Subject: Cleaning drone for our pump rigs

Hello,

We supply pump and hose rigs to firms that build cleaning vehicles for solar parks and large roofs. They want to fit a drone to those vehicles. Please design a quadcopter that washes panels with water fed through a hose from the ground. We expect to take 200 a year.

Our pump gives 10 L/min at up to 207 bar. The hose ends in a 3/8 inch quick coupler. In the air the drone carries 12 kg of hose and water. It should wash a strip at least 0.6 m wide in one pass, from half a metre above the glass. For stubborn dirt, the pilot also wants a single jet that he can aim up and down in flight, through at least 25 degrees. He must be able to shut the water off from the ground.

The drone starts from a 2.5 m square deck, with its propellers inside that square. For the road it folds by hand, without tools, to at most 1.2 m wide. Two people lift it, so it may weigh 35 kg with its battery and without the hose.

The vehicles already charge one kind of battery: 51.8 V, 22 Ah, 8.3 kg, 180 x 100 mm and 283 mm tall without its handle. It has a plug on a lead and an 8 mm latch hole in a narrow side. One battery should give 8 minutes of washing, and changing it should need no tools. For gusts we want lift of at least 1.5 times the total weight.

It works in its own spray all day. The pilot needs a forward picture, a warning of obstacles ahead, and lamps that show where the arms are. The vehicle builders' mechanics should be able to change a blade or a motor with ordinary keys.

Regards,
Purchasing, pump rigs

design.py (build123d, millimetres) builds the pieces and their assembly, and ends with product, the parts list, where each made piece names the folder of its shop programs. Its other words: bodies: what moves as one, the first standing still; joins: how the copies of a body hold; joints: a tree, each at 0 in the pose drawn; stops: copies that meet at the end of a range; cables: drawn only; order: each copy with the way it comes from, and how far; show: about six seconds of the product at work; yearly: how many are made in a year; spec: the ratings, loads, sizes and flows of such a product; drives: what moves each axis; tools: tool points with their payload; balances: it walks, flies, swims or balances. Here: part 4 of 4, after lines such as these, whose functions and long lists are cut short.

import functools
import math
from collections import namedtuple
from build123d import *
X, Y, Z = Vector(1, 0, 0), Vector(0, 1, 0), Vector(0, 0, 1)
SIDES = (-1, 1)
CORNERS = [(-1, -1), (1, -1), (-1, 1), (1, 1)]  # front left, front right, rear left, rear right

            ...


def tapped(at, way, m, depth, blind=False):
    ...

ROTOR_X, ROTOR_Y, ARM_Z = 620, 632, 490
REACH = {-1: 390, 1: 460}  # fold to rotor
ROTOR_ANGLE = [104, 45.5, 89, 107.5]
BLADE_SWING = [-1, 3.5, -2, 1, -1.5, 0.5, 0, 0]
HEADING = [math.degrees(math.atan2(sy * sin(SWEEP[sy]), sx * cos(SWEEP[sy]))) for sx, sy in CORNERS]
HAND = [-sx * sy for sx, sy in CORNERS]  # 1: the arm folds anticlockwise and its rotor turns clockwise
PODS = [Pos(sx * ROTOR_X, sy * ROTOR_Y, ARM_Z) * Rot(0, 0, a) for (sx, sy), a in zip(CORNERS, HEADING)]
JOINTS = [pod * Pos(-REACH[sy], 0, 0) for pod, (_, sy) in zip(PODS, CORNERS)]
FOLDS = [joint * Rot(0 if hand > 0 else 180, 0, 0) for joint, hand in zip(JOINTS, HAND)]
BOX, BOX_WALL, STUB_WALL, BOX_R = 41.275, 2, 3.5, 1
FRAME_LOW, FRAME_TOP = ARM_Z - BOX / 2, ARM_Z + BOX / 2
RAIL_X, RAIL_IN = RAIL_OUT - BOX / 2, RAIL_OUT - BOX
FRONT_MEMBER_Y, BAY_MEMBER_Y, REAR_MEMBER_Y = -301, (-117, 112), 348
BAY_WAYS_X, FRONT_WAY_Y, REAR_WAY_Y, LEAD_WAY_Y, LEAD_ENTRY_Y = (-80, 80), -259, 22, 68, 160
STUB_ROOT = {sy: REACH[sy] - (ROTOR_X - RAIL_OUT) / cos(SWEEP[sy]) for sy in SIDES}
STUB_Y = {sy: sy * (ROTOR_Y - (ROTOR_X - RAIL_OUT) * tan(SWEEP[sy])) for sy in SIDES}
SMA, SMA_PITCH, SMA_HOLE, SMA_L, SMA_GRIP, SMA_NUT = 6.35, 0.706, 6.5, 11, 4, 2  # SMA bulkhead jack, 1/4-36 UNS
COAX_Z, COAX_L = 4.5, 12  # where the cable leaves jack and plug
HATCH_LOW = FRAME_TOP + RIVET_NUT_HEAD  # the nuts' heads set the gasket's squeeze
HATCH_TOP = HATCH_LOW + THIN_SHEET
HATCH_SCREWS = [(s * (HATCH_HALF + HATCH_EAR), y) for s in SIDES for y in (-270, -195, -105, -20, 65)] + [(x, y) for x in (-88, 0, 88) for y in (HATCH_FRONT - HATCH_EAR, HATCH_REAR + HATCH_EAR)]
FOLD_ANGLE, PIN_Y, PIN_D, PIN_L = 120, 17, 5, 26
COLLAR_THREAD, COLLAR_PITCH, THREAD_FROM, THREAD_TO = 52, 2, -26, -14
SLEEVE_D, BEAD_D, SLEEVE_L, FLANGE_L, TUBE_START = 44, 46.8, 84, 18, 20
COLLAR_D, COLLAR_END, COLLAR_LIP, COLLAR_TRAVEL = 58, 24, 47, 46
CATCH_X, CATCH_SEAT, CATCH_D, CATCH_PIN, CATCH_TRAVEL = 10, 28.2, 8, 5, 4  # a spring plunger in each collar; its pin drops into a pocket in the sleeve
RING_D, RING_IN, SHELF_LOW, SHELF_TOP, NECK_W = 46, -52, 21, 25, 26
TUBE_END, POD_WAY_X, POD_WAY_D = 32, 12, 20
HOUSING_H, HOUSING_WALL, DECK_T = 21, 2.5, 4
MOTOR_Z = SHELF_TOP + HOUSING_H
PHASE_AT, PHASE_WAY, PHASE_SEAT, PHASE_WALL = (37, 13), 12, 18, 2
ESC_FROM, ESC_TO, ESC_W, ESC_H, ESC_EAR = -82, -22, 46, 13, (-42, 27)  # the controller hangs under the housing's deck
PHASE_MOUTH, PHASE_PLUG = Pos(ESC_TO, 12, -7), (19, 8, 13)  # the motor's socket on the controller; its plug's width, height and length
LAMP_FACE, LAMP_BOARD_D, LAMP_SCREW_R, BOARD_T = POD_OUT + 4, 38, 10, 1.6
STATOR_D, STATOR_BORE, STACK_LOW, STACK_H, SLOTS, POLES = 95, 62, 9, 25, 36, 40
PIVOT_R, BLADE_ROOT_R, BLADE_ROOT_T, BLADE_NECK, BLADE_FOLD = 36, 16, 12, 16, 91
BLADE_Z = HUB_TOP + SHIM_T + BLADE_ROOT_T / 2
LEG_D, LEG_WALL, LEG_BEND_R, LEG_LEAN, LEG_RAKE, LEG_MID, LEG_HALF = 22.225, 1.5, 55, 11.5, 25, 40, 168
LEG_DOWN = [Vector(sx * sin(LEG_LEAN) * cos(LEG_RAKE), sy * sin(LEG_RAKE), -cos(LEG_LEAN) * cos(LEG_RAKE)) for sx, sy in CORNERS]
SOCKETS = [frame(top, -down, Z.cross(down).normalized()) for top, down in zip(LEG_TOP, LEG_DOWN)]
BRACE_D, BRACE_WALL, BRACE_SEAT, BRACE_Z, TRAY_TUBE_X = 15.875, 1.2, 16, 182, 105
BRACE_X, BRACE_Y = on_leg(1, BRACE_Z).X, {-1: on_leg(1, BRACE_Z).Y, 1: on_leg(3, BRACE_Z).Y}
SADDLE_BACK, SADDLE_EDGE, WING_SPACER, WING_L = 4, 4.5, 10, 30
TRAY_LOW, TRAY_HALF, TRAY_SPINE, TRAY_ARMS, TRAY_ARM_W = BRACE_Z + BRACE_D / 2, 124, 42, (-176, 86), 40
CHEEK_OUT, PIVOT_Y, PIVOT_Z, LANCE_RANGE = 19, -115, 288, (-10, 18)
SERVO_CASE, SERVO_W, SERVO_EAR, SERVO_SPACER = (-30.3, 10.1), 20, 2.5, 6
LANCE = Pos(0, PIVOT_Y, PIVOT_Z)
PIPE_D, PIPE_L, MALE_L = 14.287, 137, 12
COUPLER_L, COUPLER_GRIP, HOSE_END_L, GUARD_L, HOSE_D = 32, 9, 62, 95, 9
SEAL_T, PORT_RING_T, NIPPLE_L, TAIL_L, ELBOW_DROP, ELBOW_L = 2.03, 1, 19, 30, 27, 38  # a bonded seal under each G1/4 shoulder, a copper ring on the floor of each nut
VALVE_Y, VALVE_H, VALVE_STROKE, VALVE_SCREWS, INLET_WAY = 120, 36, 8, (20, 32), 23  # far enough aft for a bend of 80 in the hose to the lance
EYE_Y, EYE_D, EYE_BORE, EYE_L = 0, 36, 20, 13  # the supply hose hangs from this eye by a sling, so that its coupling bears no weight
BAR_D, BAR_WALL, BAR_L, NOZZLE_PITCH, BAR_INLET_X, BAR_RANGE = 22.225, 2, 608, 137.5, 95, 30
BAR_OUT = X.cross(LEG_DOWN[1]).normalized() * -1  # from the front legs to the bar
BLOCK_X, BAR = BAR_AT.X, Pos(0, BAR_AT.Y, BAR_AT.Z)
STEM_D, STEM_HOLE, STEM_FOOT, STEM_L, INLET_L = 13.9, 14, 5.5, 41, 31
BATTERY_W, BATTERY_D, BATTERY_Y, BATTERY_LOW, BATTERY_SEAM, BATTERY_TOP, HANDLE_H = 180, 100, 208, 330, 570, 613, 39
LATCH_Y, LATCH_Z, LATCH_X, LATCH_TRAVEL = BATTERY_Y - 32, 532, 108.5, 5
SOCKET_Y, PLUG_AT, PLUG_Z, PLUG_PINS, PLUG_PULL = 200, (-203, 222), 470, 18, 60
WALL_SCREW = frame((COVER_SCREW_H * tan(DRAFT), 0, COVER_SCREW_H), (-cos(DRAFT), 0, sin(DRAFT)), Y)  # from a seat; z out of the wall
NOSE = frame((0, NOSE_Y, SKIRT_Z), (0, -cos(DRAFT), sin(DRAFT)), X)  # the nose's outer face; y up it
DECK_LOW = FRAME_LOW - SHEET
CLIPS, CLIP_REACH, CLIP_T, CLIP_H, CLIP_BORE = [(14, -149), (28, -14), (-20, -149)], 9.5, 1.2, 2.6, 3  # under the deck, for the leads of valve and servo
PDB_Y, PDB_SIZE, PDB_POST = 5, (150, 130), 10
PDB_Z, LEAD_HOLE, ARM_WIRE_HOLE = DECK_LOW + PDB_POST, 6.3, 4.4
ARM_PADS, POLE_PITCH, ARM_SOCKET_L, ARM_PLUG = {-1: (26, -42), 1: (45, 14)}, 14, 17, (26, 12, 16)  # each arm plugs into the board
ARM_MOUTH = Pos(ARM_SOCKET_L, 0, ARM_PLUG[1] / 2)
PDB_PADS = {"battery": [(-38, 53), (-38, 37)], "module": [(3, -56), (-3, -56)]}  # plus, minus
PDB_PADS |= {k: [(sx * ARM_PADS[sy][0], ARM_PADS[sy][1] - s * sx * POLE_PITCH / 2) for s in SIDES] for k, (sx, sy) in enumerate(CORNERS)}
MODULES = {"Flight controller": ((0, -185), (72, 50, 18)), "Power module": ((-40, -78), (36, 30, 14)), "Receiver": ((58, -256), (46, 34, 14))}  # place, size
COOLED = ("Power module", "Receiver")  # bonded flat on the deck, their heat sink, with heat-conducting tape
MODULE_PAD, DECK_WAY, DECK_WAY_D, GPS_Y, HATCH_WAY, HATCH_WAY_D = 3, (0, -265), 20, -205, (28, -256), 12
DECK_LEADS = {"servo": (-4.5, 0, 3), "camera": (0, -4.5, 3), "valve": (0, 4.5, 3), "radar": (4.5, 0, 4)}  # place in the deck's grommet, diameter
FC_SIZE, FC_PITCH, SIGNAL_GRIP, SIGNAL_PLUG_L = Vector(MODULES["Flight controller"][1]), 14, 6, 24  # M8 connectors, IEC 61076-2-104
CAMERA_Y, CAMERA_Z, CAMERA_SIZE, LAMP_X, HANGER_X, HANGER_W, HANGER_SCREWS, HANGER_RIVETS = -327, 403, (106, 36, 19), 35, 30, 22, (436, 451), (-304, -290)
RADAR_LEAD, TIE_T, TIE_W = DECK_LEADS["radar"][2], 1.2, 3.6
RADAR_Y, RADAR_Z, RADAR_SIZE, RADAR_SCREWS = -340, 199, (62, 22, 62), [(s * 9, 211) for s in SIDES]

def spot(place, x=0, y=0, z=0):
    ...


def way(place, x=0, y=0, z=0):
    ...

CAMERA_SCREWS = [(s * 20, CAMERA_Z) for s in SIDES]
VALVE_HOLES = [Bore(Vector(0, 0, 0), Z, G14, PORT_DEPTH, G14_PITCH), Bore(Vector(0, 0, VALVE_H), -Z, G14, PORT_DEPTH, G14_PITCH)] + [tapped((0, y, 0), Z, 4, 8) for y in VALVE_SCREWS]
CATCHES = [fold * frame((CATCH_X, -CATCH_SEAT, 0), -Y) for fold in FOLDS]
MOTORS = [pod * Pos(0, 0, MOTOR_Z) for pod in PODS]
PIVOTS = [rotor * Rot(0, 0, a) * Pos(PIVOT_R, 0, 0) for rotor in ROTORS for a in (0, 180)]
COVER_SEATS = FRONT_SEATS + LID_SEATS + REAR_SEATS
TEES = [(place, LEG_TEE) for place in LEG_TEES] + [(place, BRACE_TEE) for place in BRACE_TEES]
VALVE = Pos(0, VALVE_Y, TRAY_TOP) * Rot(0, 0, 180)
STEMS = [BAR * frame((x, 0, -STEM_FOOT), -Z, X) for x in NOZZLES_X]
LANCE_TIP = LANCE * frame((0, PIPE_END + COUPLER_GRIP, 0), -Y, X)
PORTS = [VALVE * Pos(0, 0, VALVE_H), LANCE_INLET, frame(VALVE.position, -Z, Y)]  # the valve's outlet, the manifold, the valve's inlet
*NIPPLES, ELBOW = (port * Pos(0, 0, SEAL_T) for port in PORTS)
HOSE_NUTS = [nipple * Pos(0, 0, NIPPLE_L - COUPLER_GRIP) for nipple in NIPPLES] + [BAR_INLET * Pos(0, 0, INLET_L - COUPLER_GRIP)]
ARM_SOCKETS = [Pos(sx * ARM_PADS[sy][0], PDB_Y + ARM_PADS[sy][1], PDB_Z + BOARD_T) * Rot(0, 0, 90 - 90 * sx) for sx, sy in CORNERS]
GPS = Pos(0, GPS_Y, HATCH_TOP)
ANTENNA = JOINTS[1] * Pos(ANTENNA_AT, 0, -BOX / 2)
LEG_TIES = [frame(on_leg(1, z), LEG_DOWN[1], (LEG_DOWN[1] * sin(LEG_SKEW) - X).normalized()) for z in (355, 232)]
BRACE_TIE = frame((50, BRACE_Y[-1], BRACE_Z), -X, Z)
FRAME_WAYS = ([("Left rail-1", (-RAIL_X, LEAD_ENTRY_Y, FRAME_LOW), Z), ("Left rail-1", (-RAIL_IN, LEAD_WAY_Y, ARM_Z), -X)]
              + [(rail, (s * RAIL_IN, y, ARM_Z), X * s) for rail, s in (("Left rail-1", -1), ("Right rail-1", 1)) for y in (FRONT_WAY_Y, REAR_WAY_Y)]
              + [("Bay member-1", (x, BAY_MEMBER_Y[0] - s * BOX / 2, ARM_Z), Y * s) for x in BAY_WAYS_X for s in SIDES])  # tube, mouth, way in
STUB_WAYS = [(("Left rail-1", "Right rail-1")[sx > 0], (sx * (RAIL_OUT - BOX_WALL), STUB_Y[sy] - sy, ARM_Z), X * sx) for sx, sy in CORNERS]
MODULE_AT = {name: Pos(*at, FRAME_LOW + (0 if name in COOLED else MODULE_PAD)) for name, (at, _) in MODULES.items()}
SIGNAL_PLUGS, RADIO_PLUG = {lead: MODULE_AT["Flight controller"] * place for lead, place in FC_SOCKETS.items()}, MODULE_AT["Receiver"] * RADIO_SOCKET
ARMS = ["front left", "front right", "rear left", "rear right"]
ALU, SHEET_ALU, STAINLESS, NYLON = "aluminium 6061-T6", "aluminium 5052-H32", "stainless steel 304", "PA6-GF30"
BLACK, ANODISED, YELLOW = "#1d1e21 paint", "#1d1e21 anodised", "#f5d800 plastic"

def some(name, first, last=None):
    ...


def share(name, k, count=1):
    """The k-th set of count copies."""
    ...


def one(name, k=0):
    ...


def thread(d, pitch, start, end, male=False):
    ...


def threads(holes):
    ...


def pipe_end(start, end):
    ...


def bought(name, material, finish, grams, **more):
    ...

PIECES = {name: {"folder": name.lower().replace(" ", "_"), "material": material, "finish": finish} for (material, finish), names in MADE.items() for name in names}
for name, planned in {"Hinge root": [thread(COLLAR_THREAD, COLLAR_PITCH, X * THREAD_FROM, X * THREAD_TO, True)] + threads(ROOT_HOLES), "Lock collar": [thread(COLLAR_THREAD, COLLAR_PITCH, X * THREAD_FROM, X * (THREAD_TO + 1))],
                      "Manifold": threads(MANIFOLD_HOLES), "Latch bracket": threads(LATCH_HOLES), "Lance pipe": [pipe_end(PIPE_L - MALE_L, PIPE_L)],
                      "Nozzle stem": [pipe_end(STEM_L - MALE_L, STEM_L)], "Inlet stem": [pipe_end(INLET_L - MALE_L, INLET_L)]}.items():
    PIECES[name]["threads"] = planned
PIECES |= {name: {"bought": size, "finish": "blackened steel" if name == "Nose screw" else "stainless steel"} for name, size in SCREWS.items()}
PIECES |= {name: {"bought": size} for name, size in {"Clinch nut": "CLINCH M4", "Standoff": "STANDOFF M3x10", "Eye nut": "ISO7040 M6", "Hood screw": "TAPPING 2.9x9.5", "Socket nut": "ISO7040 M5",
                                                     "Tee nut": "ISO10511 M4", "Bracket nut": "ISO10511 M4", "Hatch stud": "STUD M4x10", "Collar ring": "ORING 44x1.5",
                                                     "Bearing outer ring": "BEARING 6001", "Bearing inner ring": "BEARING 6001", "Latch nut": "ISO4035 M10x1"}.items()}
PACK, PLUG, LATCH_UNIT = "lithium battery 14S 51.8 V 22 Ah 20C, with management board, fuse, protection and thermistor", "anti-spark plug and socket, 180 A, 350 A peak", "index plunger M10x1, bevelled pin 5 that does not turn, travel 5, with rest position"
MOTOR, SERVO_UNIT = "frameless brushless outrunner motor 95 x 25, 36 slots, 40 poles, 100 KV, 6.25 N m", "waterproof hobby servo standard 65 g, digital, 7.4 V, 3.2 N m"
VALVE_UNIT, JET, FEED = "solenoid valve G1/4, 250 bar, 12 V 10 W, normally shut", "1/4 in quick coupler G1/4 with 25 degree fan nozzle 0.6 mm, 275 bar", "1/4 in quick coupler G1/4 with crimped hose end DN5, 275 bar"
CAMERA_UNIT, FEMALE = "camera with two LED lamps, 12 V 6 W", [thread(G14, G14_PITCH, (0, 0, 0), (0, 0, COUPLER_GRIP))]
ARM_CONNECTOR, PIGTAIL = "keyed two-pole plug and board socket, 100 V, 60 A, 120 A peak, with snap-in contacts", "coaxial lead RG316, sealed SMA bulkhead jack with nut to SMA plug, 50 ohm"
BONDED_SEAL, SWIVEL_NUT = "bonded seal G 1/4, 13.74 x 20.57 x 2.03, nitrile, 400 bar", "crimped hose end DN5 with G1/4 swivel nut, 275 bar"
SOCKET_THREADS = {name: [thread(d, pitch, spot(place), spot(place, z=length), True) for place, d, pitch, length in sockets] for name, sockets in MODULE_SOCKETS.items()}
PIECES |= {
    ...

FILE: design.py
    "Arm socket": bought(ARM_CONNECTOR, "PA6", "orange plastic", 9), "Arm plug": bought(ARM_CONNECTOR, "PA6", "orange plastic", 8),
    "Shaft washer": bought("large washer M6, ISO 7093", STAINLESS, "stainless steel", 2.8), "Blade shim": bought("glass-filled PTFE washer 10.2 x 24 x 0.8", "PTFE", "white plastic", 0.65),
    "Blade spring": bought("disc spring DIN 2093 C, 20 x 10.2 x 0.5, 254 N", "stainless spring steel 301", "stainless steel", 0.9, flexible=True),
    "Battery case": bought(PACK, "PC-ABS", "#dcdcd8 plastic", 7900), "Battery cap": bought(PACK, "PC-ABS", "#f2f2f2 plastic", 360), "Battery handle": bought(PACK, "PC-ABS", "#9a9c9f plastic", 40),
    "Power socket": bought(PLUG, "PA6", "black plastic", 70), "Power plug": bought(PLUG, "PA6", "#2c2c30 plastic", 35),
    "Latch body": bought(LATCH_UNIT, "zinc steel", "zinc steel", 10, threads=[thread(10, 1, (0, 0, -1), (0, 0, -17), True)]), "Latch pin": bought(LATCH_UNIT, "steel pin with a PA6 knob", "black plastic", 10),
    "Flight controller": bought("sealed flight controller IP67 with gyros and vented barometer, 5 V 3 W", "aluminium", "#303236 paint", 110, threads=SOCKET_THREADS["Flight controller"]),
    "Receiver": bought("potted radio and video receiver 2.4 GHz, 12 V 4 W", "aluminium", "#303236 paint", 45, threads=SOCKET_THREADS["Receiver"]),
    "Signal plug": bought("keyed M8 plug, IP67, moulded on its lead", "TPU", "black plastic", 4, threads=[thread(8, 1, (0, 0, 0), Z * SIGNAL_GRIP)]),
    "Power module": bought("potted power module, 100 V in, 12 V 4 A, 7.4 V 4 A and 5 V 2 A out", "aluminium", "#303236 paint", 45),
    "Satellite antenna": bought("GNSS antenna with compass, 5 V 0.5 W", "ABS", "black plastic", 40),
    "Rod antenna": bought("rod antenna 2.4 GHz, sleeve dipole with SMA plug", "ABS", "black plastic", 14, threads=[thread(SMA, SMA_PITCH, (0, 0, 0), Z * -SMA_GRIP)]),
    "Antenna socket": bought(PIGTAIL, "brass", "brass", 5, threads=[thread(SMA, SMA_PITCH, (0, 0, 0), Z * -SMA_L, True)]),
    "Antenna nut": bought(PIGTAIL, "brass", "blackened steel", 0.4, threads=[thread(SMA, SMA_PITCH, (0, 0, 0), Z * -SMA_NUT)]),
    "Antenna plug": bought(PIGTAIL, "brass", "brass", 2.5, threads=[thread(SMA, SMA_PITCH, (0, 0, 0), Z * SMA_GRIP)]),
    "Deck grommet": bought("quick-fit rubber grommet for a 20 mm hole, 20 x 15, 1.5 mm panel, closed by a skin", "rubber EPDM", "black rubber", 2, flexible=True),
    "Hatch grommet": bought("quick-fit rubber grommet for a 12 mm hole, 12 x 8, 1 mm panel, closed by a skin", "rubber EPDM", "black rubber", 1, flexible=True),
    "Frame grommet": bought("quick-fit rubber grommet for a 25 mm hole, 25 x 19, 2 mm panel", "rubber EPDM", "black rubber", 3, flexible=True),
    "Phase grommet": bought("quick-fit rubber grommet for a 12 mm hole, 12 x 8, 2 mm panel", "rubber EPDM", "black rubber", 1, flexible=True),
    "Lead bush": bought("flanged plain bush 8 x 10 x 7.5, flange 15, plastic", "filled PA6", "dark grey plastic", 0.4),
    "Wire bush": bought("flanged plain bush 18 x 20 x 17, flange 26, plastic", "filled PA6", "dark grey plastic", 1.8),
    "Camera": bought(CAMERA_UNIT, "aluminium", BLACK, 95, threads=threads([tapped((x, 0, 0), -Y, 4, 8) for x, _ in CAMERA_SCREWS])), "Camera lamp": bought(CAMERA_UNIT, "PC", "white plastic", 2),
    "Radar": bought("obstacle radar 24 GHz, 12 V 2 W", "PC", "#45464a plastic", 90, threads=threads([tapped((x, 0, z - RADAR_Z), -Y, 4, 8) for x, z in RADAR_SCREWS])),
    "Servo case": bought(SERVO_UNIT, "aluminium", "#1f5fa8 paint", 62), "Servo output": bought(SERVO_UNIT, "steel", "steel", 2), "Servo horn": bought("servo disc horn 22 mm, 25 teeth", "aluminium", "aluminium", 3),
    "Servo spacer": bought("aluminium round spacer M4 x 6, plain, outside 8", "aluminium", "aluminium", 0.6), "Trunnion bush": bought("flanged plain bush 8 x 10 x 5.5, flange 15, plastic", "filled PA6", "dark grey plastic", 0.4),
    "Valve body": bought(VALVE_UNIT, "brass", "brass", 320, threads=threads(VALVE_HOLES)), "Valve plunger": bought(VALVE_UNIT, "stainless steel 430", "stainless steel", 25),
    "Hose nipple": bought("hexagon nipple G1/4, 275 bar", "brass", "brass", 38, threads=[pipe_end(-COUPLER_GRIP - SEAL_T, 0), pipe_end(NIPPLE_L - MALE_L, NIPPLE_L)]),
    "Seal ring": bought(BONDED_SEAL, "stainless steel 316", "stainless steel", 2), "Seal lip": bought(BONDED_SEAL, "rubber NBR", "black rubber", 0.15),
    "Port ring": bought("soft copper ring 7 x 11 x 1, for the floor of a G1/4 port, 400 bar", "copper", "copper", 0.5),
    "Inlet plug": bought("3/8 in quick plug on a swivel elbow, G1/4 male, 275 bar", STAINLESS, "stainless steel", 95, threads=[pipe_end(-COUPLER_GRIP - SEAL_T, 0)]),
    "Hose tail": bought(SWIVEL_NUT, "brass", "brass", 26, threads=FEMALE), "Hose nut": bought(f"stainless {SWIVEL_NUT}", STAINLESS, BLACK, 24, threads=FEMALE),
    "Lance coupler": bought(FEED, "brass", "brass", 40, threads=FEMALE), "Hose end": bought(FEED, STAINLESS, "stainless steel", 60), "Bend guard": bought(FEED, "rubber EPDM", "#38383a rubber", 12),
    "Nozzle coupler": bought(JET, "brass", "brass", 40, threads=FEMALE), "Nozzle": bought(JET, "stainless steel 303", "#6fe8a8 plastic", 16),
    "Cover washer": bought("sealing washer 4 x 8 x 1", "rubber EPDM", "black rubber", 0.05), "Stop stud": bought("weld stud 5 x 4, plain", STAINLESS, "stainless steel", 0.6),
    "Wing screw": bought("wing screw M4 x 30, DIN 316", STAINLESS, "blackened steel", 5.1, threads=[thread(4, 0.7, Z * -WING_L, (0, 0, 0), True)]),
    "Wing spacer": bought("aluminium round spacer M4 x 10, plain, outside 8", "aluminium", ANODISED, 1),
}
STUBS, TUBES = ["Front stub-1", "Antenna stub-1", "Rear stub-1", "Rear stub-2"], ["Front tube-1", "Front tube-2", "Rear tube-1", "Rear tube-2"]
BLADES = [*some("Anticlockwise blade", 1, 2), *some("Clockwise blade", 1, 4), *some("Anticlockwise blade", 3, 4)]
SPARS = [name.replace("blade", "spar") for name in BLADES]
MEMBERS, RAILS, BLOCKS = ["Front member-1", "Bay member-1", "Bulkhead member-1", "Rear member-1"], ["Left rail-1", "Right rail-1"], ["Left bar block-1", "Right bar block-1"]
FRAME_RIVETS = {"deck": some("Frame rivet", 1, 12), "brackets": some("Frame rivet", 13, 24), "socket": some("Frame rivet", 25, 28)}
BRACKETS = some("Cover bracket", 1, 6) + some("Tail bracket", 1, 4)
BAR_WELDED = [*some("Bar plug", 1, 2), *some("Nozzle stem", 1, 5), "Inlet stem-1", "Stop stud-1"]

BODIES = {"frame": ["Left rail-1"], "battery": ["Battery case-1", "Battery cap-1", "Battery handle-1"], "plug": ["Power plug-1"], "latch": ["Latch pin-1"], "valve": ["Valve plunger-1"],
          "lance": ["Manifold-1", "Servo output-1", "Servo horn-1", *some("Horn screw", 1, 2), "Lance pipe-1", "Lance coupler-1", "Hose end-1", "Bend guard-1", "Hose tail-2",
                    "Hose nipple-2", "Seal ring-2", "Seal lip-2", "Port ring-2", "Port ring-4"],
          "bar": ["Spray bar-1", *BAR_WELDED, "Hose nut-1", *some("Nozzle coupler", 1, 5), *some("Nozzle", 1, 5), "Port ring-3", *some("Port ring", 5, 9)]}
# TIG welds on frame and bar, dressed flush under deck and hatch; silver solder on the lance; epoxy, double-sided tape or (on pins and the bearings' outer rings) retaining compound where it says glue.
# Stators and flux rings are shrunk in place, with retaining compound. The deck and the controller housings are bedded in sealant
JOINS = [[member, rail, "weld"] for member in MEMBERS for rail in RAILS] + [[name, RAILS[k % 2], "weld"] for k, name in enumerate(STUBS)] + [[name, "Spray bar-1", "weld"] for name in BAR_WELDED]
JOINS += [[one("Clinch nut", k), name, "press"] for k, name in enumerate(BRACKETS + ["Deck-1"] * 2 + ["Camera hanger-1"] * 2 + ["Camera hanger-2"] * 2)] + [[name, "Deck-1", "press"] for name in some("Standoff", 1, 4)]
JOINS += [[one("Module pad", k), name, "glue"] for k, pair in enumerate([("Flight controller-1", "Deck-1"), ("Satellite antenna-1", "Bay hatch-1")]) for name in pair]
JOINS += [[f"{name}-1", "Deck-1", "glue"] for name in COOLED]
JOINS += [["Nose panel-1", "Front canopy-1", "glue"], ["Battery pad-1", "Cage floor-1", "glue"], ["Trunnion bush-1", "Pivot cheek-1", "press"], ["Deck grommet-1", "Deck-1", "snap"],
          ["Tube saddle-5", "Brace-1", "clamp"], ["Leg tie-1", "Leg loop-2", "tie"], ["Leg tie-2", "Leg loop-2", "tie"], ["Brace tie-1", "Brace-1", "tie"]]
JOINS += [["Battery cap-1", "Battery case-1", "weld"], ["Battery handle-1", "Battery cap-1", "weld"]]  # the pack is bought as one sealed piece
JOINS += [["Servo horn-1", "Servo output-1", "press"]]  # pushed on the servo's 25-tooth spline, and captive between the cheeks
JOINS += [[one("Frame grommet", n), tube, "snap"] for n, (tube, _, _) in enumerate(FRAME_WAYS + STUB_WAYS)] + [[one("Crush sleeve", k), RAILS[k % 2], "weld"] for k in range(4)]
JOINS += [["Hatch gasket-1", "Bay hatch-1", "glue"], ["Hatch grommet-1", "Bay hatch-1", "snap"], ["Lance pipe-1", "Manifold-1", "solder"]]
JOINS += [[name, "Bay hatch-1", "press"] for name in some("Hatch stud", 1, 8)] + [[name, "Pivot cheek-1", "glue"] for name in some("Stop pin", 1, 2)]
JOINS += [join for k in range(4) for join in ([one("Rail plug", k), RAILS[k % 2], "press"], [one("Arm socket", k), "Distribution board-1", "solder"])]
JOINTS_LIST = [
    {"name": "latch", "type": "slide", "on": "frame", "moves": "latch", "at": (LATCH_X, LATCH_Y, LATCH_Z), "axis": X, "range": [0, LATCH_TRAVEL]},
    {"name": "power plug", "type": "slide", "on": "frame", "moves": "plug", "at": (*PLUG_AT, PLUG_Z), "axis": Z, "range": [0, PLUG_PULL], "comes_out": True, "holds_by": ["Power plug-1", "Power socket-1"]},
    # the pulled plug leaves with the battery, on its lead
    {"name": "battery", "type": "slide", "on": "frame", "moves": "battery", "at": (0, BATTERY_Y, BATTERY_LOW), "axis": Z, "range": [0, 220], "comes_out": True, "holds_by": "hand", "after": {"latch": LATCH_TRAVEL, "power plug": PLUG_PULL}},
    # the servo aims a single nozzle that is pushed into the lance's coupler; with the bar's hose in that coupler instead, the jets are set by hand
    {"name": "lance tilt", "type": "hinge", "on": "frame", "moves": "lance", "at": LANCE.position, "axis": -X, "range": LANCE_RANGE},
    {"name": "spray valve", "type": "slide", "on": "frame", "moves": "valve", "at": spot(VALVE, z=VALVE_H / 2), "axis": Y, "range": [0, VALVE_STROKE]},
    {"name": "bar setting", "type": "hinge", "on": "frame", "moves": "bar", "at": BAR.position, "axis": X, "range": [-BAR_RANGE, BAR_RANGE], "holds_by": ["Bar cap-1", "Spray bar-1"]}]
STOPS = [{"joint": "bar setting", "at": s * BAR_RANGE, "between": ["Stop stud-1", "Bar cap-2"]} for s in SIDES]
STOPS += [{"joint": "lance tilt", "at": end, "between": ["Manifold-1", one("Stop pin", n)]} for n, end in enumerate(LANCE_RANGE)]
DRIVES = [{"joint": "lance tilt", "by": ["Servo case-1", "Servo output-1"], "rated": 1.1, "peak": 3.2, "speed": 300}, {"joint": "spray valve", "by": ["Valve body-1", "Valve plunger-1"], "rated": 30, "peak": 30, "speed": 80}]
UNSCREWED = 360 * COLLAR_TRAVEL / COLLAR_PITCH


def stowed(k):
    """The rotor stands across its arm, and both blades lie back along it."""
    turn = (HEADING[k] + 90 - ROTOR_ANGLE[k] + 90) % 180 - 90
    back = 90 if cos(ROTOR_ANGLE[k] + turn - HEADING[k] - 90) > 0 else -90
    return {f"{ARMS[k]} rotor": -HAND[k] * turn, f"{ARMS[k]} blade 1": back - BLADE_SWING[2 * k], f"{ARMS[k]} blade 2": -back - BLADE_SWING[2 * k + 1]}


for k, arm in enumerate(ARMS):
    BODIES[f"{arm} arm"] = [TUBES[k]] + [copy for name, count in (
        ("Hinge sleeve", 1), ("Collar ring", 1), ("Arm rivet", 4), ("Pod clamp", 1), ("Clamp screw", 3), ("Key screw", 4), ("Speed controller", 1), ("Controller screw", 2), ("Controller housing", 1), ("Phase grommet", 1), ("Pod screw", 4),
        ("Capacitor hood", 1), ("Hood screw", 2), ("Lamp holder", 1), ("Lead bush", 1), ("Lamp board", 1), ("Lamp screw", 2), ("Lamp cap", 1), ("Motor base", 1), ("Base screw", 4), ("Stator", 1), ("Bearing outer ring", 2),
        ("Bearing spacer", 1), ("Wire bush", 1), ("Phase plug", 1)) for copy in share(name, k, count)]
    BODIES[f"{arm} collar"] = share("Lock collar", k) + share("Catch body", k)
    BODIES[f"{arm} catch"] = share("Catch pin", k)
    BODIES[f"{arm} rotor"] = [copy for name, count in (
        ("Bell", 1), ("Motor shaft", 1), ("Shaft spacer", 1), ("Bearing inner ring", 2), ("Flux ring", 1), ("Magnet ring", 1), ("Bell cover", 1), ("Bell screw", 4), ("Shaft washer", 1), ("Shaft screw", 1), ("Hub", 1), ("Hub screw", 4),
        ("Blade bush", 2), ("Blade shim", 4), ("Blade spring", 2), ("Hub cap", 1), ("Blade bolt", 2)) for copy in share(name, k, count)]
    JOINS += [[one("Hinge pin", k), one("Hinge root", k), "glue"], [TUBES[k], one("Hinge sleeve", k), "glue"], [one("Catch body", k), one("Lock collar", k), "glue"], [one("Pod clamp", k), TUBES[k], "clamp"], [one("Lamp cap", k), one("Lamp holder", k), "glue"],
              [one("Stator", k), one("Motor base", k), "press"], [one("Bell", k), one("Motor shaft", k), "press"], [one("Flux ring", k), one("Bell", k), "press"], [one("Magnet ring", k), one("Flux ring", k), "glue"],
              *[[ring, one("Motor base", k), "glue"] for ring in share("Bearing outer ring", k, 2)], *[[ring, one("Motor shaft", k), "press"] for ring in share("Bearing inner ring", k, 2)],
              [one("Leg tee", k), one("Leg loop", k % 2), "clamp"], [one("Brace tee", k), one("Brace", k // 2), "clamp"], [one("Foot", k), one("Leg loop", k // 2), "glue"],
              [one("Phase grommet", k), one("Controller housing", k), "snap"], [one("Lead bush", k), one("Lamp holder", k), "press"], [one("Wire bush", k), one("Pod clamp", k), "press"]]
    JOINS += [[one("Leg saddle", k), one("Leg loop", k), "clamp"]] * (k < 2)
    JOINTS_LIST += [
        {"name": f"{arm} fold", "type": "hinge", "on": "frame", "moves": f"{arm} arm", "at": spot(FOLDS[k], y=PIN_Y), "axis": Z * HAND[k], "range": [0, FOLD_ANGLE], "after": {f"{arm} catch": CATCH_TRAVEL, f"{arm} collar": UNSCREWED, **stowed(k)}},
        # the collar screws six turns on the fixed root, then slides freely out along the arm and folds with it
        {"name": f"{arm} collar", "type": "screw", "on": f"{arm} arm", "moves": f"{arm} collar", "at": JOINTS[k].position, "axis": way(JOINTS[k], 1), "pitch": COLLAR_PITCH, "range": [0, UNSCREWED], "comes_out": True, "after": {f"{arm} catch": CATCH_TRAVEL},
         "holds_by": [one("Collar ring", k), one("Lock collar", k)]},
        {"name": f"{arm} catch", "type": "slide", "on": f"{arm} collar", "moves": f"{arm} catch", "at": CATCHES[k].position, "axis": way(CATCHES[k], z=1), "range": [0, CATCH_TRAVEL]},
        {"name": f"{arm} rotor", "type": "hinge", "on": f"{arm} arm", "moves": f"{arm} rotor", "at": MOTORS[k].position, "axis": Z * -HAND[k]}]
    STOPS += [{"joint": f"{arm} fold", "at": end, "between": [one("Hinge sleeve", k), one("Hinge root", k)]} for end in (0, FOLD_ANGLE)]
    DRIVES += [{"joint": f"{arm} rotor", "by": [one("Stator", k), one("Magnet ring", k)], "rated": 6.25, "peak": 10, "speed": 4300 * 6}]
    for n in (0, 1):
        blade_name, ends = f"{arm} blade {n + 1}", [s * BLADE_FOLD - BLADE_SWING[2 * k + n] for s in SIDES]
        BODIES[blade_name] = [BLADES[2 * k + n], SPARS[2 * k + n]]
        JOINS += [[*BODIES[blade_name], "overmould"]]
        JOINTS_LIST += [{"name": blade_name, "type": "hinge", "on": f"{arm} rotor", "moves": blade_name, "at": spot(PIVOTS[2 * k + n], z=BLADE_Z), "axis": Z, "range": ends,
                         "holds_by": [share("Blade shim", 2 * k + n, 2)[1], BLADES[2 * k + n]]}]
        STOPS += [{"joint": blade_name, "at": end, "between": [BLADES[2 * k + n], one("Hub", k)]} for end in ends]


# ---- Order of assembly
def put(names, side=None, travel=60, **more):
    return {"put": [names] if isinstance(names, str) else names, **({"from": Vector(side), "travel": travel} if side else {}), **more}


def group(name, *steps):
    return {"group": name, "steps": list(steps)}


def arm_steps(k):
    out, across, arm = way(PODS[k], 1), way(PODS[k], y=1), ARMS[k]
    own = lambda name, count=1: share(name, k, count)
    pairs = lambda name: [put(own(name, 4)[n::2], across * s, 20) for n, s in enumerate(SIDES)]
    bearing = lambda n: put([own("Bearing outer ring", 2)[n], own("Bearing inner ring", 2)[n]], Z)
    return [
        # each bell is balanced to G2.5 with putty once its magnets are in, and each propeller's blades are paired to 0.2 g at the tip
        group(f"{arm} bell", put(own("Bell")), put(own("Flux ring"), -Z), put(own("Magnet ring"), -Z), put(own("Bell cover"), Z), put(own("Bell screw", 4), Z, 20)),
        group(f"{arm} spindle", put(own("Motor shaft")), bearing(0), put(own("Bearing spacer") + own("Shaft spacer"), Z), bearing(1)),
        group(f"{arm} motor", put(own("Motor base")), put(own("Stator"), Z), put(f"@{arm} spindle", -Z),  # the spindle is bonded in once the stator has cooled on the base
              put(f"@{arm} bell", Z), put(own("Shaft washer"), Z, 20), put(own("Shaft screw"), Z, 30), put(own("Controller housing"), -Z), put(own("Phase grommet"), -Z, 30),
              put(own("Base screw", 4), -Z, 40), put(own("Capacitor hood"), Z), put(own("Hood screw", 2), -Z, 40),
              put(own("Speed controller"), -Z), put(own("Controller screw", 2), -Z, 30), put(own("Phase plug"), path=[out * 10, Z * -30])),
        group(f"{arm} lamp", put(own("Lamp holder")), put(own("Lead bush"), -out, 30), put(own("Lamp board"), out), put(own("Lamp screw", 2), out, 20), put(own("Lamp cap"), out)),
        *[group(f"{arm} blade {n + 1}", put(SPARS[2 * k + n]), put(BLADES[2 * k + n], Z)) for n in (0, 1)],
        group(f"{arm} propeller", put(own("Hub")), put(own("Blade bush", 2), Z), put(own("Blade shim", 4)[::2], Z), *[put(f"@{arm} blade {n}", Z) for n in (1, 2)], put(own("Blade shim", 4)[1::2], Z),
              put(own("Blade spring", 2), Z), put(own("Hub cap"), Z), put(own("Blade bolt", 2), Z, 40)),
        group(f"{arm} arm", put(own("Hinge root")), put(own("Hinge sleeve"), out), put(own("Hinge pin"), way(FOLDS[k], z=1)), put(own("Collar ring"), out, 90), put(TUBES[k], out, 90), *pairs("Arm rivet"),
              put(own("Lock collar"), out, 540), put(own("Catch body") + own("Catch pin"), way(CATCHES[k], z=1), 30), put(own("Pod clamp"), out, 140), put(f"@{arm} lamp", out), *pairs("Key screw"), put(own("Clamp screw", 3), -across, 30), put(own("Wire bush"), Z),
              put(f"@{arm} motor", Z), put(own("Pod screw", 4), -Z, 50)),
        put(f"@{arm} arm", out), put(own("Root screw", 4)[:2], -Z, 20), put(own("Root screw", 4)[2:], Z, 20)]


def loop_steps(s):
    legs = (s, s + 2)
    return group(f"leg {s + 1}", put(one("Leg loop", s)), *[put(foot, along=one("Leg loop", s)) for foot in share("Foot", s, 2)], *[put(one("Leg tee", k), -LEG_DOWN[k], 330) for k in legs],
                 *[step for k in legs for step in (put(one("Leg socket", k), -LEG_DOWN[k]), put(one("Socket bolt", k), way(SOCKETS[k], 1), 45), put(one("Socket nut", k), way(SOCKETS[k], -1), 20))])


def tee_steps(numbers):
    return [step for k in numbers for step in (put(share("Tee bolt", k, 2), way(TEES[k][0], y=-1), 35), put(share("Tee nut", k, 2), way(TEES[k][0], y=1), 15))]


def cover_screws(numbers):
    return [put(one(name, n), way(COVER_SEATS[n] * WALL_SCREW, z=1), 15) for n in numbers for name in ("Cover washer", "Cover screw")]


def sealed(n, fitting):
    """A bonded seal, and the fitting that goes through it into its port."""
    return put([one("Seal ring", n), one("Seal lip", n)], way(PORTS[n], z=1), 20), put(fitting, way(PORTS[n], z=1), 30)


ORDER = [
    put("Left rail-1"), put(MEMBERS, X), put("Right rail-1", X), *[put(name, way(PODS[k], 1)) for k, name in enumerate(STUBS)], put(some("Crush sleeve", 1, 4), Z),
    group("deck", put("Deck-1"), put(some("Standoff", 1, 4), -Z, 20), put(some("Clinch nut", 11, 12), way(NOSE, z=-1), 15), put("Deck grommet-1", Z, 15),
          put(some("Cable clip", 1, 3), -Z, 15), put(some("Clip rivet", 1, 3), -Z, 20)),
    *[put(one("Frame grommet", len(FRAME_WAYS) + k), path=[X * (-12 * sx), Y * (70 * sy)]) for k, (sx, sy) in enumerate(CORNERS)],
    put("@deck", -Z), put(FRAME_RIVETS["deck"], -Z, 20), *[put(one("Frame grommet", n), -inward, 12) for n, (_, _, inward) in enumerate(FRAME_WAYS)],
    *[group(f"bracket {n + 1}", put(name), put(one("Clinch nut", n), way(COVER_SEATS[n] * WALL_SCREW, z=-1), 15)) for n, name in enumerate(BRACKETS)],
    *[put(f"@bracket {n}", Z, 30) for n in (1, 2, 7, 8, 9, 10)], put(FRAME_RIVETS["brackets"], Z, 20), put(some("Hatch nut", 1, len(HATCH_SCREWS)), Z, 20),
    group("cage", put("Cage floor-1"), put("Battery pad-1", Z), put("Cage side-1", -X), put("Cage side-2", X), put(some("Floor screw", 1, 4), -Z, 20)),
    put("@cage", Z, 220), put(some("Cage rivet", 1, 6), Z, 20), put("Latch bracket-1", Z), put(some("Latch rivet", 1, 2), Z, 30), put(["Latch body-1", "Latch pin-1"], X, 40),
    put("Latch nut-1", -X, 20),  # the plunger is turned back until its bevel faces up, and this nut locks it there
    put("Power socket-1", -X), put(FRAME_RIVETS["socket"], -X, 20),
    *[step for n in (0, 1) for step in (group(f"hanger {n + 1}", put(one("Camera hanger", n)), put(some("Clinch nut", 13 + 2 * n, 14 + 2 * n), Y, 15)), put(f"@hanger {n + 1}", -Z))], put(some("Hanger rivet", 1, 4), -Z, 20),
    loop_steps(0), loop_steps(1),
    *[group(f"brace {n + 1}", put(one("Brace", n)), *[put(one("Brace tee", 2 * n + m), X * s, 100) for m, s in enumerate(SIDES)]) for n in (0, 1)],
    group("tray frame", put("@brace 1"), put(some("Tray tube", 1, 2), Y), put("@brace 2", Y), *tee_steps(range(4, 8))),
    group("manifold", put("Manifold-1"), put("Lance pipe-1", -Y, 30), put("Servo horn-1", -X), put(some("Horn screw", 1, 2), -X, 20), *sealed(1, "Hose nipple-2")),
    group("pivot cheek", put("Pivot cheek-1"), put("Trunnion bush-1", -X, 20), put(some("Stop pin", 1, 2), -X, 20), put(some("Cheek angle", 5, 8), X), put(some("Angle screw", 13, 16), X, 30)),
    group("servo cheek", put("Servo cheek-1"), put(some("Cheek angle", 1, 4), -X), put(some("Angle screw", 9, 12), -X, 30)),
    group("valve", put(["Valve body-1", "Valve plunger-1"]), *sealed(0, "Hose nipple-1")),
    group("lance holder", put("Tray-1"), put("Hose eye-1", -Z, 20), put("Eye nut-1", Z, 20), put("@valve", Z), put(some("Valve screw", 1, 2), -Z, 20), put("@pivot cheek", Z),
          put(some("Angle screw", 5, 8), Z, 30), put("@manifold", -X), put("@servo cheek", -X), put(some("Angle screw", 1, 4), Z, 30), put(some("Servo spacer", 1, 4), -X, 20),
          put(["Servo case-1", "Servo output-1"], -X), put(some("Servo screw", 1, 4), -X, 50),  # the servo finds its line in the horn before its screws are tightened
          *sealed(2, "Inlet plug-1"), put(some("Port ring", 1, 2), Z, 20), put(some("Hose tail", 1, 2), Z, 30)),
    group("radar", put("Radar bracket-1"), put("Radar-1", -Y), put(some("Sensor screw", 1, 2), Y, 20)),
    group("tray", put("@tray frame"), put("Tube saddle-5", -Z, 30), put("@radar", Z, 25), put(some("Saddle screw", 9, 10), Z),
          put("@lance holder", Z), put(some("Tube saddle", 1, 4), -Z, 30), put(some("Saddle screw", 1, 8), Z, 140)),
    put("@leg 1", -Z), put(some("Leg bolt", 1, 3)[::2], Z, 70), put("@tray", X, 40), put("@leg 2", X), put(some("Leg bolt", 2, 4)[::2], Z, 70), *tee_steps(range(4)),
    put("Port ring-4", -Y, 20), put(["Lance coupler-1", "Hose end-1", "Bend guard-1"], -Y, 30),
    put(BLOCKS, BAR_OUT), put(some("Leg saddle", 1, 2), -BAR_OUT, 30), put(some("Block screw", 1, 4), -BAR_OUT, 40),
    group("bar", put("Spray bar-1"), put("Bar plug-1", -X, 20), put("Bar plug-2", X, 20), put(some("Nozzle stem", 1, 5), -Z, 20), put("Inlet stem-1", Z, 20), put("Stop stud-1", Z, 20),
          put("Port ring-3", Z, 20), put("Hose nut-1", Z, 20), put(some("Port ring", 5, 9), -Z, 20), *[put([one("Nozzle coupler", n), one("Nozzle", n)], -Z, 20) for n in range(5)]),
    put("@bar", path=[[0, 0, 16], [0, -120, 0]]), put(some("Bar cap", 1, 2), Z, 25), put(some("Wing spacer", 1, 4), Z, 15), put(some("Wing screw", 1, 4), Z, 35),
    # sockets, battery wires and the power module's leads are soldered in and lacquered on the bench; the battery wires bolt to the power socket
    group("board", put("Distribution board-1"), put(some("Arm socket", 1, 4), Z, 20)), put("@board", Z), put(some("Board screw", 1, 4), Z, 20),
    put("Module pad-1", Z), put([f"{name}-1" for name in MODULES], Z),
    put("Antenna socket-1", path=[Z * (SMA_L + 2), way(PODS[1], 120)]), put("Antenna nut-1", -Z, 20), put("Rod antenna-1", -Z, 20), put("Antenna plug-1", path=[X * 6, Z * 50]),
    put([*some("Leg tie", 1, 2), "Brace tie-1"], in_place="tied"),
    group("camera", put("Camera plate-1"), put(["Camera-1", *some("Camera lamp", 1, 2)], -Y), put(some("Sensor screw", 3, 4), Y, 20)), put("@camera", -Y), put(some("Sensor screw", 5, 8), -Y, 20),
    *[step for k in range(4) for step in arm_steps(k)],
    # each arm's wires are drawn through the frame by a cord, and their contacts then snap into the plug
    *[put(one("Arm plug", k), path=[X * (10 * sx), Z * 50]) for k, (sx, _) in enumerate(CORNERS)], *[put(one("Rail plug", k), Y * sy, 20) for k, (_, sy) in enumerate(CORNERS)],
    *[put(one("Signal plug", n), path=[way(place, z=8), Z * 50]) for n, place in enumerate(SIGNAL_PLUGS.values())],
    group("hatch", put("Bay hatch-1"), put(some("Hatch stud", 1, 8), -Z, 20), put("Hatch gasket-1", -Z, 20), put("Hatch grommet-1", Z, 15), *[put(f"@bracket {n}", Z, 30) for n in range(3, 7)],
          put(some("Bracket nut", 1, 8), Z, 20), put("Module pad-2", Z), put("Satellite antenna-1", Z)),
    put("@hatch", Z), put(some("Hatch screw", 1, len(HATCH_SCREWS)), Z, 20),
    put("Rear canopy-1", Z, 120), *cover_screws(range(6, 10)), put("Bay lid-1", Z), *cover_screws(range(2, 6)),
    group("canopy", put("Front canopy-1"), put("Nose panel-1", way(NOSE, z=-1), 10)), put("@canopy", Z, 130), *cover_screws((0, 1)), put(some("Nose screw", 1, 2), way(NOSE, z=1), 15),
    *[step for k, arm in enumerate(ARMS) for step in (put(f"@{arm} propeller", Z), put(share("Hub screw", k, 4), Z, 30))],
    put(BODIES["battery"], Z, 240, aside={"Latch pin-1": [LATCH_TRAVEL, 0, 0]}), put("Power plug-1", Z, 30)]


# ---- Cables and hoses
def cable(d, finish, *points):
    """points: (body, place) or (body, place, direction); a missing direction follows the neighbours."""
    spots = [Vector(p[1]) for p in points]
    ahead = lambda n: (spots[min(n + 1, len(spots) - 1)] - spots[n]).normalized() if n < len(spots) - 1 else Vector()
    through = [[p[0], spots[n], (Vector(p[2]) if len(p) > 2 else ahead(n) + (ahead(n - 1) if n else Vector())).normalized()] for n, p in enumerate(points)]
    return {"d": d, "finish": finish, "through": through}


def fixed(*points):
    """Points on the frame: (x, y, z), or (x, y, z, direction)."""
    return [("frame", p[:3], *p[3:]) for p in points]


def pad(name, pole):
    x, y = PDB_PADS[name][pole]
    return x, PDB_Y + y, PDB_Z + BOARD_T, Z

def from_plug(lead):
    """From the flight controller's contacts, out through the plug."""
    return [(*spot(SIGNAL_PLUGS[lead], z=z), way(SIGNAL_PLUGS[lead], z=1)) for z in (SIGNAL_GRIP, SIGNAL_PLUG_L)]


def in_pod(k, *points):
    return [(f"{ARMS[k]} arm", spot(PODS[k], *p[:3]), way(PODS[k], *p[3])) for p in points]


def through_member(x, level, toward):
    return [(x, BAY_MEMBER_Y[0] + s * toward * (BOX / 2 + 3), ARM_Z + level, Y * toward) for s in SIDES]


def to_controller(k, level, side):
    """From the rail's inner wall through stub, hinge and tube, up into the pod and back to the speed controller. It lies in waves in the tube: that is the slack for the fold."""
    (sx, sy), body, out, z = CORNERS[k], f"{ARMS[k]} arm", way(PODS[k], 1), ARM_Z + level
    rail = [(sx * (RAIL_IN + 1), FRONT_WAY_Y, z, out)] if sy < 0 else [(sx * (RAIL_IN + 1), REAR_WAY_Y, z, (sx, 0.4, 0)), (sx * 152, REAR_WAY_Y + 45, z, Y), (sx * 152, BATTERY_Y + 12, z, Y), (sx * 132, STUB_Y[1] - 46, z, Y)]
    waves = [(body, spot(JOINTS[k], x, WAVE * (-1) ** n, level), out) for n, x in enumerate(range(SLEEVE_L + 11, REACH[sy] - 50, WAVE_STEP))]
    return [*fixed(*rail), ("frame", spot(JOINTS[k], STUB_ROOT[sy], 0, level), out), ("frame", spot(JOINTS[k], -20, 0, level), out), (body, spot(JOINTS[k], 22, 0, level), out), *waves,
            *in_pod(k, (POD_WAY_X - 21, side, -9, X), (POD_WAY_X + 3, side, 14, Z), (POD_WAY_X - 20, side - 8, ESC_Z, (-1, -0.3, 0)), (ESC_TO, side - 10, ESC_Z, -X))]


LEAD_D, ARM_WIRE_D, SIGNAL_D, ESC_Z = 8, 5.5, 3.5, MOTOR_Z - DECK_T + PHASE_MOUTH.position.Z
WAVE, WAVE_STEP, WIRE_LEVELS, SIGNAL_LEVEL, CLIP_Z = 12.5, 48, (5, -0.6), -5.3, DECK_LOW - CLIP_T - CLIP_BORE / 2
RED, DARK, GREY = "red rubber", "black rubber", "grey rubber"
# Supply rails
#   51.8 V (58.8 full), 100 A hovering with the hose, 320 A for seconds: battery, sleeved lead, anti-spark plug, two 16 mm2 silicone wires, distribution board. Pulling the plug cuts every drive.
#   All that hangs on it bears 100 V; the controllers stop braking at 63 V, and the board's suppressor conducts from 67 V and clamps under 97.
#   51.8 V, 25 A hovering, 80 A peak, four times: board, arm plug, two 6 mm2 silicone wires, speed controller; phase plug and three leads to its stator; 12 V 0.1 A from the controller to its lamp board.
#   51.8 V, fused at 3.15 A: board to power module, which gives 5 V 2 A, 7.4 V 4 A and 12 V 4 A through one loom to the flight controller's hub.
#   From the flight controller, each by a keyed plug: a throttle and telemetry lead to each speed controller (no encoders, no brakes); 7.4 V and pulses to the lance servo;
#   switched 12 V 0.8 A to the spray valve; 12 V and data to radar, camera and receiver; 5 V and data to the satellite antenna. Coaxial cable from the receiver to the rod antenna's jack.
# The battery's lead has two cores. Each arm's three leads run in one braided sleeve from the bay to the pod; the sleeves are left out
CABLES = [cable(14, "#2c2c30 rubber", ("battery", (-BATTERY_W / 2, 182, 603), (-1, 0.1, 0.6)), ("battery", (-140, 192, 622), (-1, 0.2, 0)), ("plug", (-199, 217, 560), (-0.2, 0.1, -1)), ("plug", (*PLUG_AT, PLUG_Z + 40), -Z))]
for pole, (colour, s) in enumerate(((RED, 1), (DARK, -1))):
    CABLES += [cable(LEAD_D, DARK, *fixed((-170 + 4.5 * s, 222, ARM_Z - 22, -Z), (-170 + 4.5 * s, 221, 440, -Z), (-158 + 4.5 * s, 195, 412, (0.5, -0.85, 0)), (-RAIL_X - 2 + 4.2 * s, 166, 440, (0.1, -0.15, 1)),
                                          (-RAIL_X + 4.2 * s, LEAD_ENTRY_Y, FRAME_LOW, (0, -0.45, 1)), (-138 + 3 * s, 128, ARM_Z + 3 * s, (0, -1, 0.05)), (-138, 104, ARM_Z + 4.4 * s, -Y),
                                          (-RAIL_IN - 1, LEAD_WAY_Y, ARM_Z + 4.4 * s, (1, -0.45, 0)), (-64, pad("battery", pole)[1], PDB_Z + 27, X), (*pad("battery", pole)[:3], -Z))),
               cable(2.2, colour, *fixed(pad("module", pole), (3 * s, -62, ARM_Z, -Y), (*spot(MODULE_AT["Power module"], 18, -3 * s, 9), -X)))]
    for k, (sx, sy) in enumerate(CORNERS):
        level, tail = WIRE_LEVELS[pole], spot(ARM_SOCKETS[k] * ARM_MOUTH, ARM_PLUG[2], s * POLE_PITCH / 2)
        inside = [(sx * 82, tail.Y - 25, ARM_Z + level, -Y), *through_member(BAY_WAYS_X[k], level, -1), (sx * 84, -200, ARM_Z + level, (0.2 * sx, -1, 0))] if sy < 0 else []
        CABLES += [cable(ARM_WIRE_D, colour, *fixed((*tail, X * sx), *inside), *to_controller(k, level, 1.9 + 2.9 * s))]
for k, (sx, sy) in enumerate(CORNERS):
    inside = [(sx * 88, -218, ARM_Z + SIGNAL_LEVEL, (0.5 * sx, -1, 0))] if sy < 0 else [*through_member(BAY_WAYS_X[k % 2] - 2 * sx, SIGNAL_LEVEL, 1), (sx * 92, -20, ARM_Z + SIGNAL_LEVEL)]
    CABLES += [cable(SIGNAL_D, GREY, *fixed(*from_plug(k), *inside), *to_controller(k, SIGNAL_LEVEL, -5.6))]
    CABLES += [cable(3.6, colour, *in_pod(k, (ESC_TO + PHASE_PLUG[2], PHASE_MOUTH.position.Y + pin, ESC_Z, X), (PHASE_AT[0] + x - 13, PHASE_AT[1] + 0.7 * pin, SHELF_TOP + 3.5, X),
                                          *[(PHASE_AT[0] + x, PHASE_AT[1] + y, MOTOR_Z + z, Z) for z in (-DECK_T - 0.5, STACK_LOW - 4)]))
               for colour, x, y, pin in (("yellow rubber", 2.1, 0, 0), ("blue rubber", -1.05, 1.8, 5.5), ("orange rubber", -1.05, -1.8, -5.5))]
    CABLES += [cable(2, GREY, *in_pod(k, (ESC_TO, -20.5, ESC_Z, X), (POD_WAY_X - 8, -13, ESC_Z + 2, (1, 0.6, 0)), (POD_WAY_X + 5.5, -4, 22, -Z), (POD_WAY_X + 5.5, -4, 10, -Z), (30, 0, 0, X), (LAMP_FACE, 0, 0, X)))]


def through_deck(lead):
    """From the flight controller's front, over and down through the deck's grommet."""
    tail, hole = spot(SIGNAL_PLUGS[lead], z=SIGNAL_PLUG_L), Vector(DECK_WAY) + Vector(DECK_LEADS[lead][:2])
    run = (hole - Vector(tail.X, tail.Y - 10)).normalized()
    return *from_plug(lead), (*(hole - run * 13 + Z * (FRAME_LOW + 15)), run), (hole.X, hole.Y, FRAME_LOW + 2, -Z), (hole.X, hole.Y, DECK_LOW - 8, -Z)


def clipped(n):
    return [(CLIPS[n][0], CLIPS[n][1] + y, CLIP_Z, Y) for y in (-5, 5)]


CABLES += [
    cable(4, DARK, *fixed((*spot(MODULE_AT["Power module"], -18, 8, 7), -X), *through_member(BAY_WAYS_X[0] - 2, SIGNAL_LEVEL, -1), (-82, -163, ARM_Z - 8, -Y), *[(*p[:3], X) for p in from_plug("power")[::-1]])),
    cable(4, GREY, *fixed(*from_plug("receiver"), (75, -215, FRAME_LOW + 11, -Y), (*spot(MODULE_AT["Receiver"], 17, 17, 7), -Y))),
    cable(3, DARK, *fixed(*from_plug("satellites"), (*HATCH_WAY, HATCH_LOW - 8, Z), (*HATCH_WAY, HATCH_TOP + 4, Z), (*spot(GPS, 23, -42, 15), (-0.5, 0.9, 0)), (*spot(GPS, 13, -23.7, 9), (-0.5, 0.9, 0)))),
    cable(2.5, DARK, *fixed((*spot(RADIO_PLUG, z=COAX_L), X), (RAIL_IN + 1, FRONT_WAY_Y + 4.5, ARM_Z - 3.8, way(PODS[1], 1)), (*spot(JOINTS[1], STUB_ROOT[-1] + 4, 4, -4), way(PODS[1], 1)),
                            (*spot(ANTENNA, -COAX_L, 0, STUB_WALL + COAX_Z), way(PODS[1], 1)))),
    cable(3, DARK, *fixed(*through_deck("camera"), (0, -296, CAMERA_Z + 2, (0, -1, -0.2)), (0, CAMERA_Y, CAMERA_Z, -Y))),
    cable(3, DARK, *fixed(*through_deck("servo"), (-10, -243, DECK_LOW - 26, (-0.2, 1, 0)), *clipped(2), (-30, PIVOT_Y - 5, 430, (-0.2, 0.1, -1)), (-50, PIVOT_Y, PIVOT_Z + SERVO_CASE[1], -Z))),
    cable(3, DARK, *fixed(*through_deck("valve"), (2, -241, DECK_LOW - 26, Y), *clipped(0), *clipped(1), (34, 20, 430, (0, 0.2, -1)), (34, VALVE_Y - 58, 234, -Z), (*spot(VALVE, -15, 58, VALVE_H / 2), -X))),
    cable(RADAR_LEAD, DARK, *fixed(*through_deck("radar"), (24, -251, 438, (1, 0.7, 0)), (112, -180, 408, (1, 0.4, -0.9)), *[(*spot(tie, (LEG_D + RADAR_LEAD) / 2), LEG_DOWN[1]) for tie in LEG_TIES],
                                   (BRACE_X - 48, BRACE_Y[-1], BRACE_Z + 25, (-1, 0, -0.3)), (TRAY_TUBE_X, BRACE_Y[-1], BRACE_Z + 14, -X), (*spot(BRACE_TIE, (BRACE_D + RADAR_LEAD) / 2), -X),
                                   (24, RADAR_Y + 20, RADAR_Z + 5, -Y), (23, RADAR_Y, RADAR_Z + 8, -Y))),
    # Water, in thermoplastic hose DN5, 275 bar, least bend radius 40. Valve to manifold: a radius of 80 or more at every tilt
    cable(HOSE_D, DARK, ("frame", spot(HOSE_NUTS[0], z=TAIL_L), Z), ("frame", (0, VALVE_Y, 338), Z), ("frame", (0, 32, 428), -Y), ("lance", spot(HOSE_NUTS[1], z=TAIL_L), -Z)),
    # Lance to bar: 420 free beyond the guard, which keeps a radius of 48 at every tilt and bar setting
    cable(HOSE_D, "#38383a rubber", ("lance", spot(LANCE_TIP, z=COUPLER_L + HOSE_END_L), -Y), ("lance", spot(LANCE_TIP, z=COUPLER_L + HOSE_END_L + GUARD_L), -Y), ("lance", (60, -544, 278), (1, 0, -0.25)),
          ("frame", (122, -476, 266), (0, 1, -0.1)), ("bar", (106, -385, 250), (-0.25, 1, -0.45)), ("bar", spot(HOSE_NUTS[2], z=TAIL_L), -Z))]

SPIN = lambda turns: {f"{arm} rotor": 360 * turns for arm in ARMS}
product = {
    "name": "Hose-fed quadcopter cleaning drone", "yearly": 200, "pieces": PIECES, "bodies": BODIES, "joins": JOINS, "joints": JOINTS_LIST, "stops": STOPS, "drives": DRIVES, "balances": True,
    "tools": [{"on": "Hose eye-1", "at": (0, EYE_Y, TRAY_LOW - EYE_D + 4), "payload_kg": 12}],  # the hanging hose
    "cables": CABLES, "order": ORDER,
    "show": [{"move": {**SPIN(1), **{f"{ARMS[n // 2]} blade {n % 2 + 1}": -swing for n, swing in enumerate(BLADE_SWING)}}, "seconds": 1},
             {"move": {**SPIN(4), "spray valve": VALVE_STROKE, "lance tilt": LANCE_RANGE[1]}, "light": True, "seconds": 1.2, "steady": True},
             {"move": {**SPIN(7), "lance tilt": LANCE_RANGE[0]}, "seconds": 1.2, "steady": True}, {"move": {**SPIN(8), "spray valve": 0, "lance tilt": 0}, "seconds": 0.8},
             {"move": {f"{arm} catch": CATCH_TRAVEL for arm in ARMS}, "seconds": 0.4},
             {"move": {"bar setting": -20, **{f"{arm} collar": UNSCREWED for arm in ARMS},
                       **{joint: value + 360 * 8 * joint.endswith("rotor") for k in range(4) for joint, value in stowed(k).items()}}, "seconds": 1.2},
             {"move": {f"{arm} fold": 105 if k < 2 else 118 for k, arm in enumerate(ARMS)}, "seconds": 1.4}],
    "spec": {"grams": 28300,
             "volts": 51.8, "loads": [{"on": one("Hub", k), "newtons": 250, "way": Z} for k in range(4)] + [{"in": "Spray bar-1", "bar": 207}],
             "flows": [{"of": "water", "bar": 207, "in": spot(ELBOW, ELBOW_L - 3, 0, ELBOW_DROP), "out": spot(HOSE_NUTS[0], z=TAIL_L - 3), "open": {"spray valve": VALVE_STROKE}, "shut": {"spray valve": 0}, "bore": 5},
                       {"of": "water", "bar": 207, "in": spot(HOSE_NUTS[1], z=TAIL_L - 3), "out": spot(LANCE_TIP, z=COUPLER_L + HOSE_END_L - 3), "bore": 5},
                       {"of": "water", "bar": 207, "in": spot(HOSE_NUTS[2], z=TAIL_L - 3), "out": spot(STEMS[0], z=STEM_L + 20), "bore": 4}]},
}
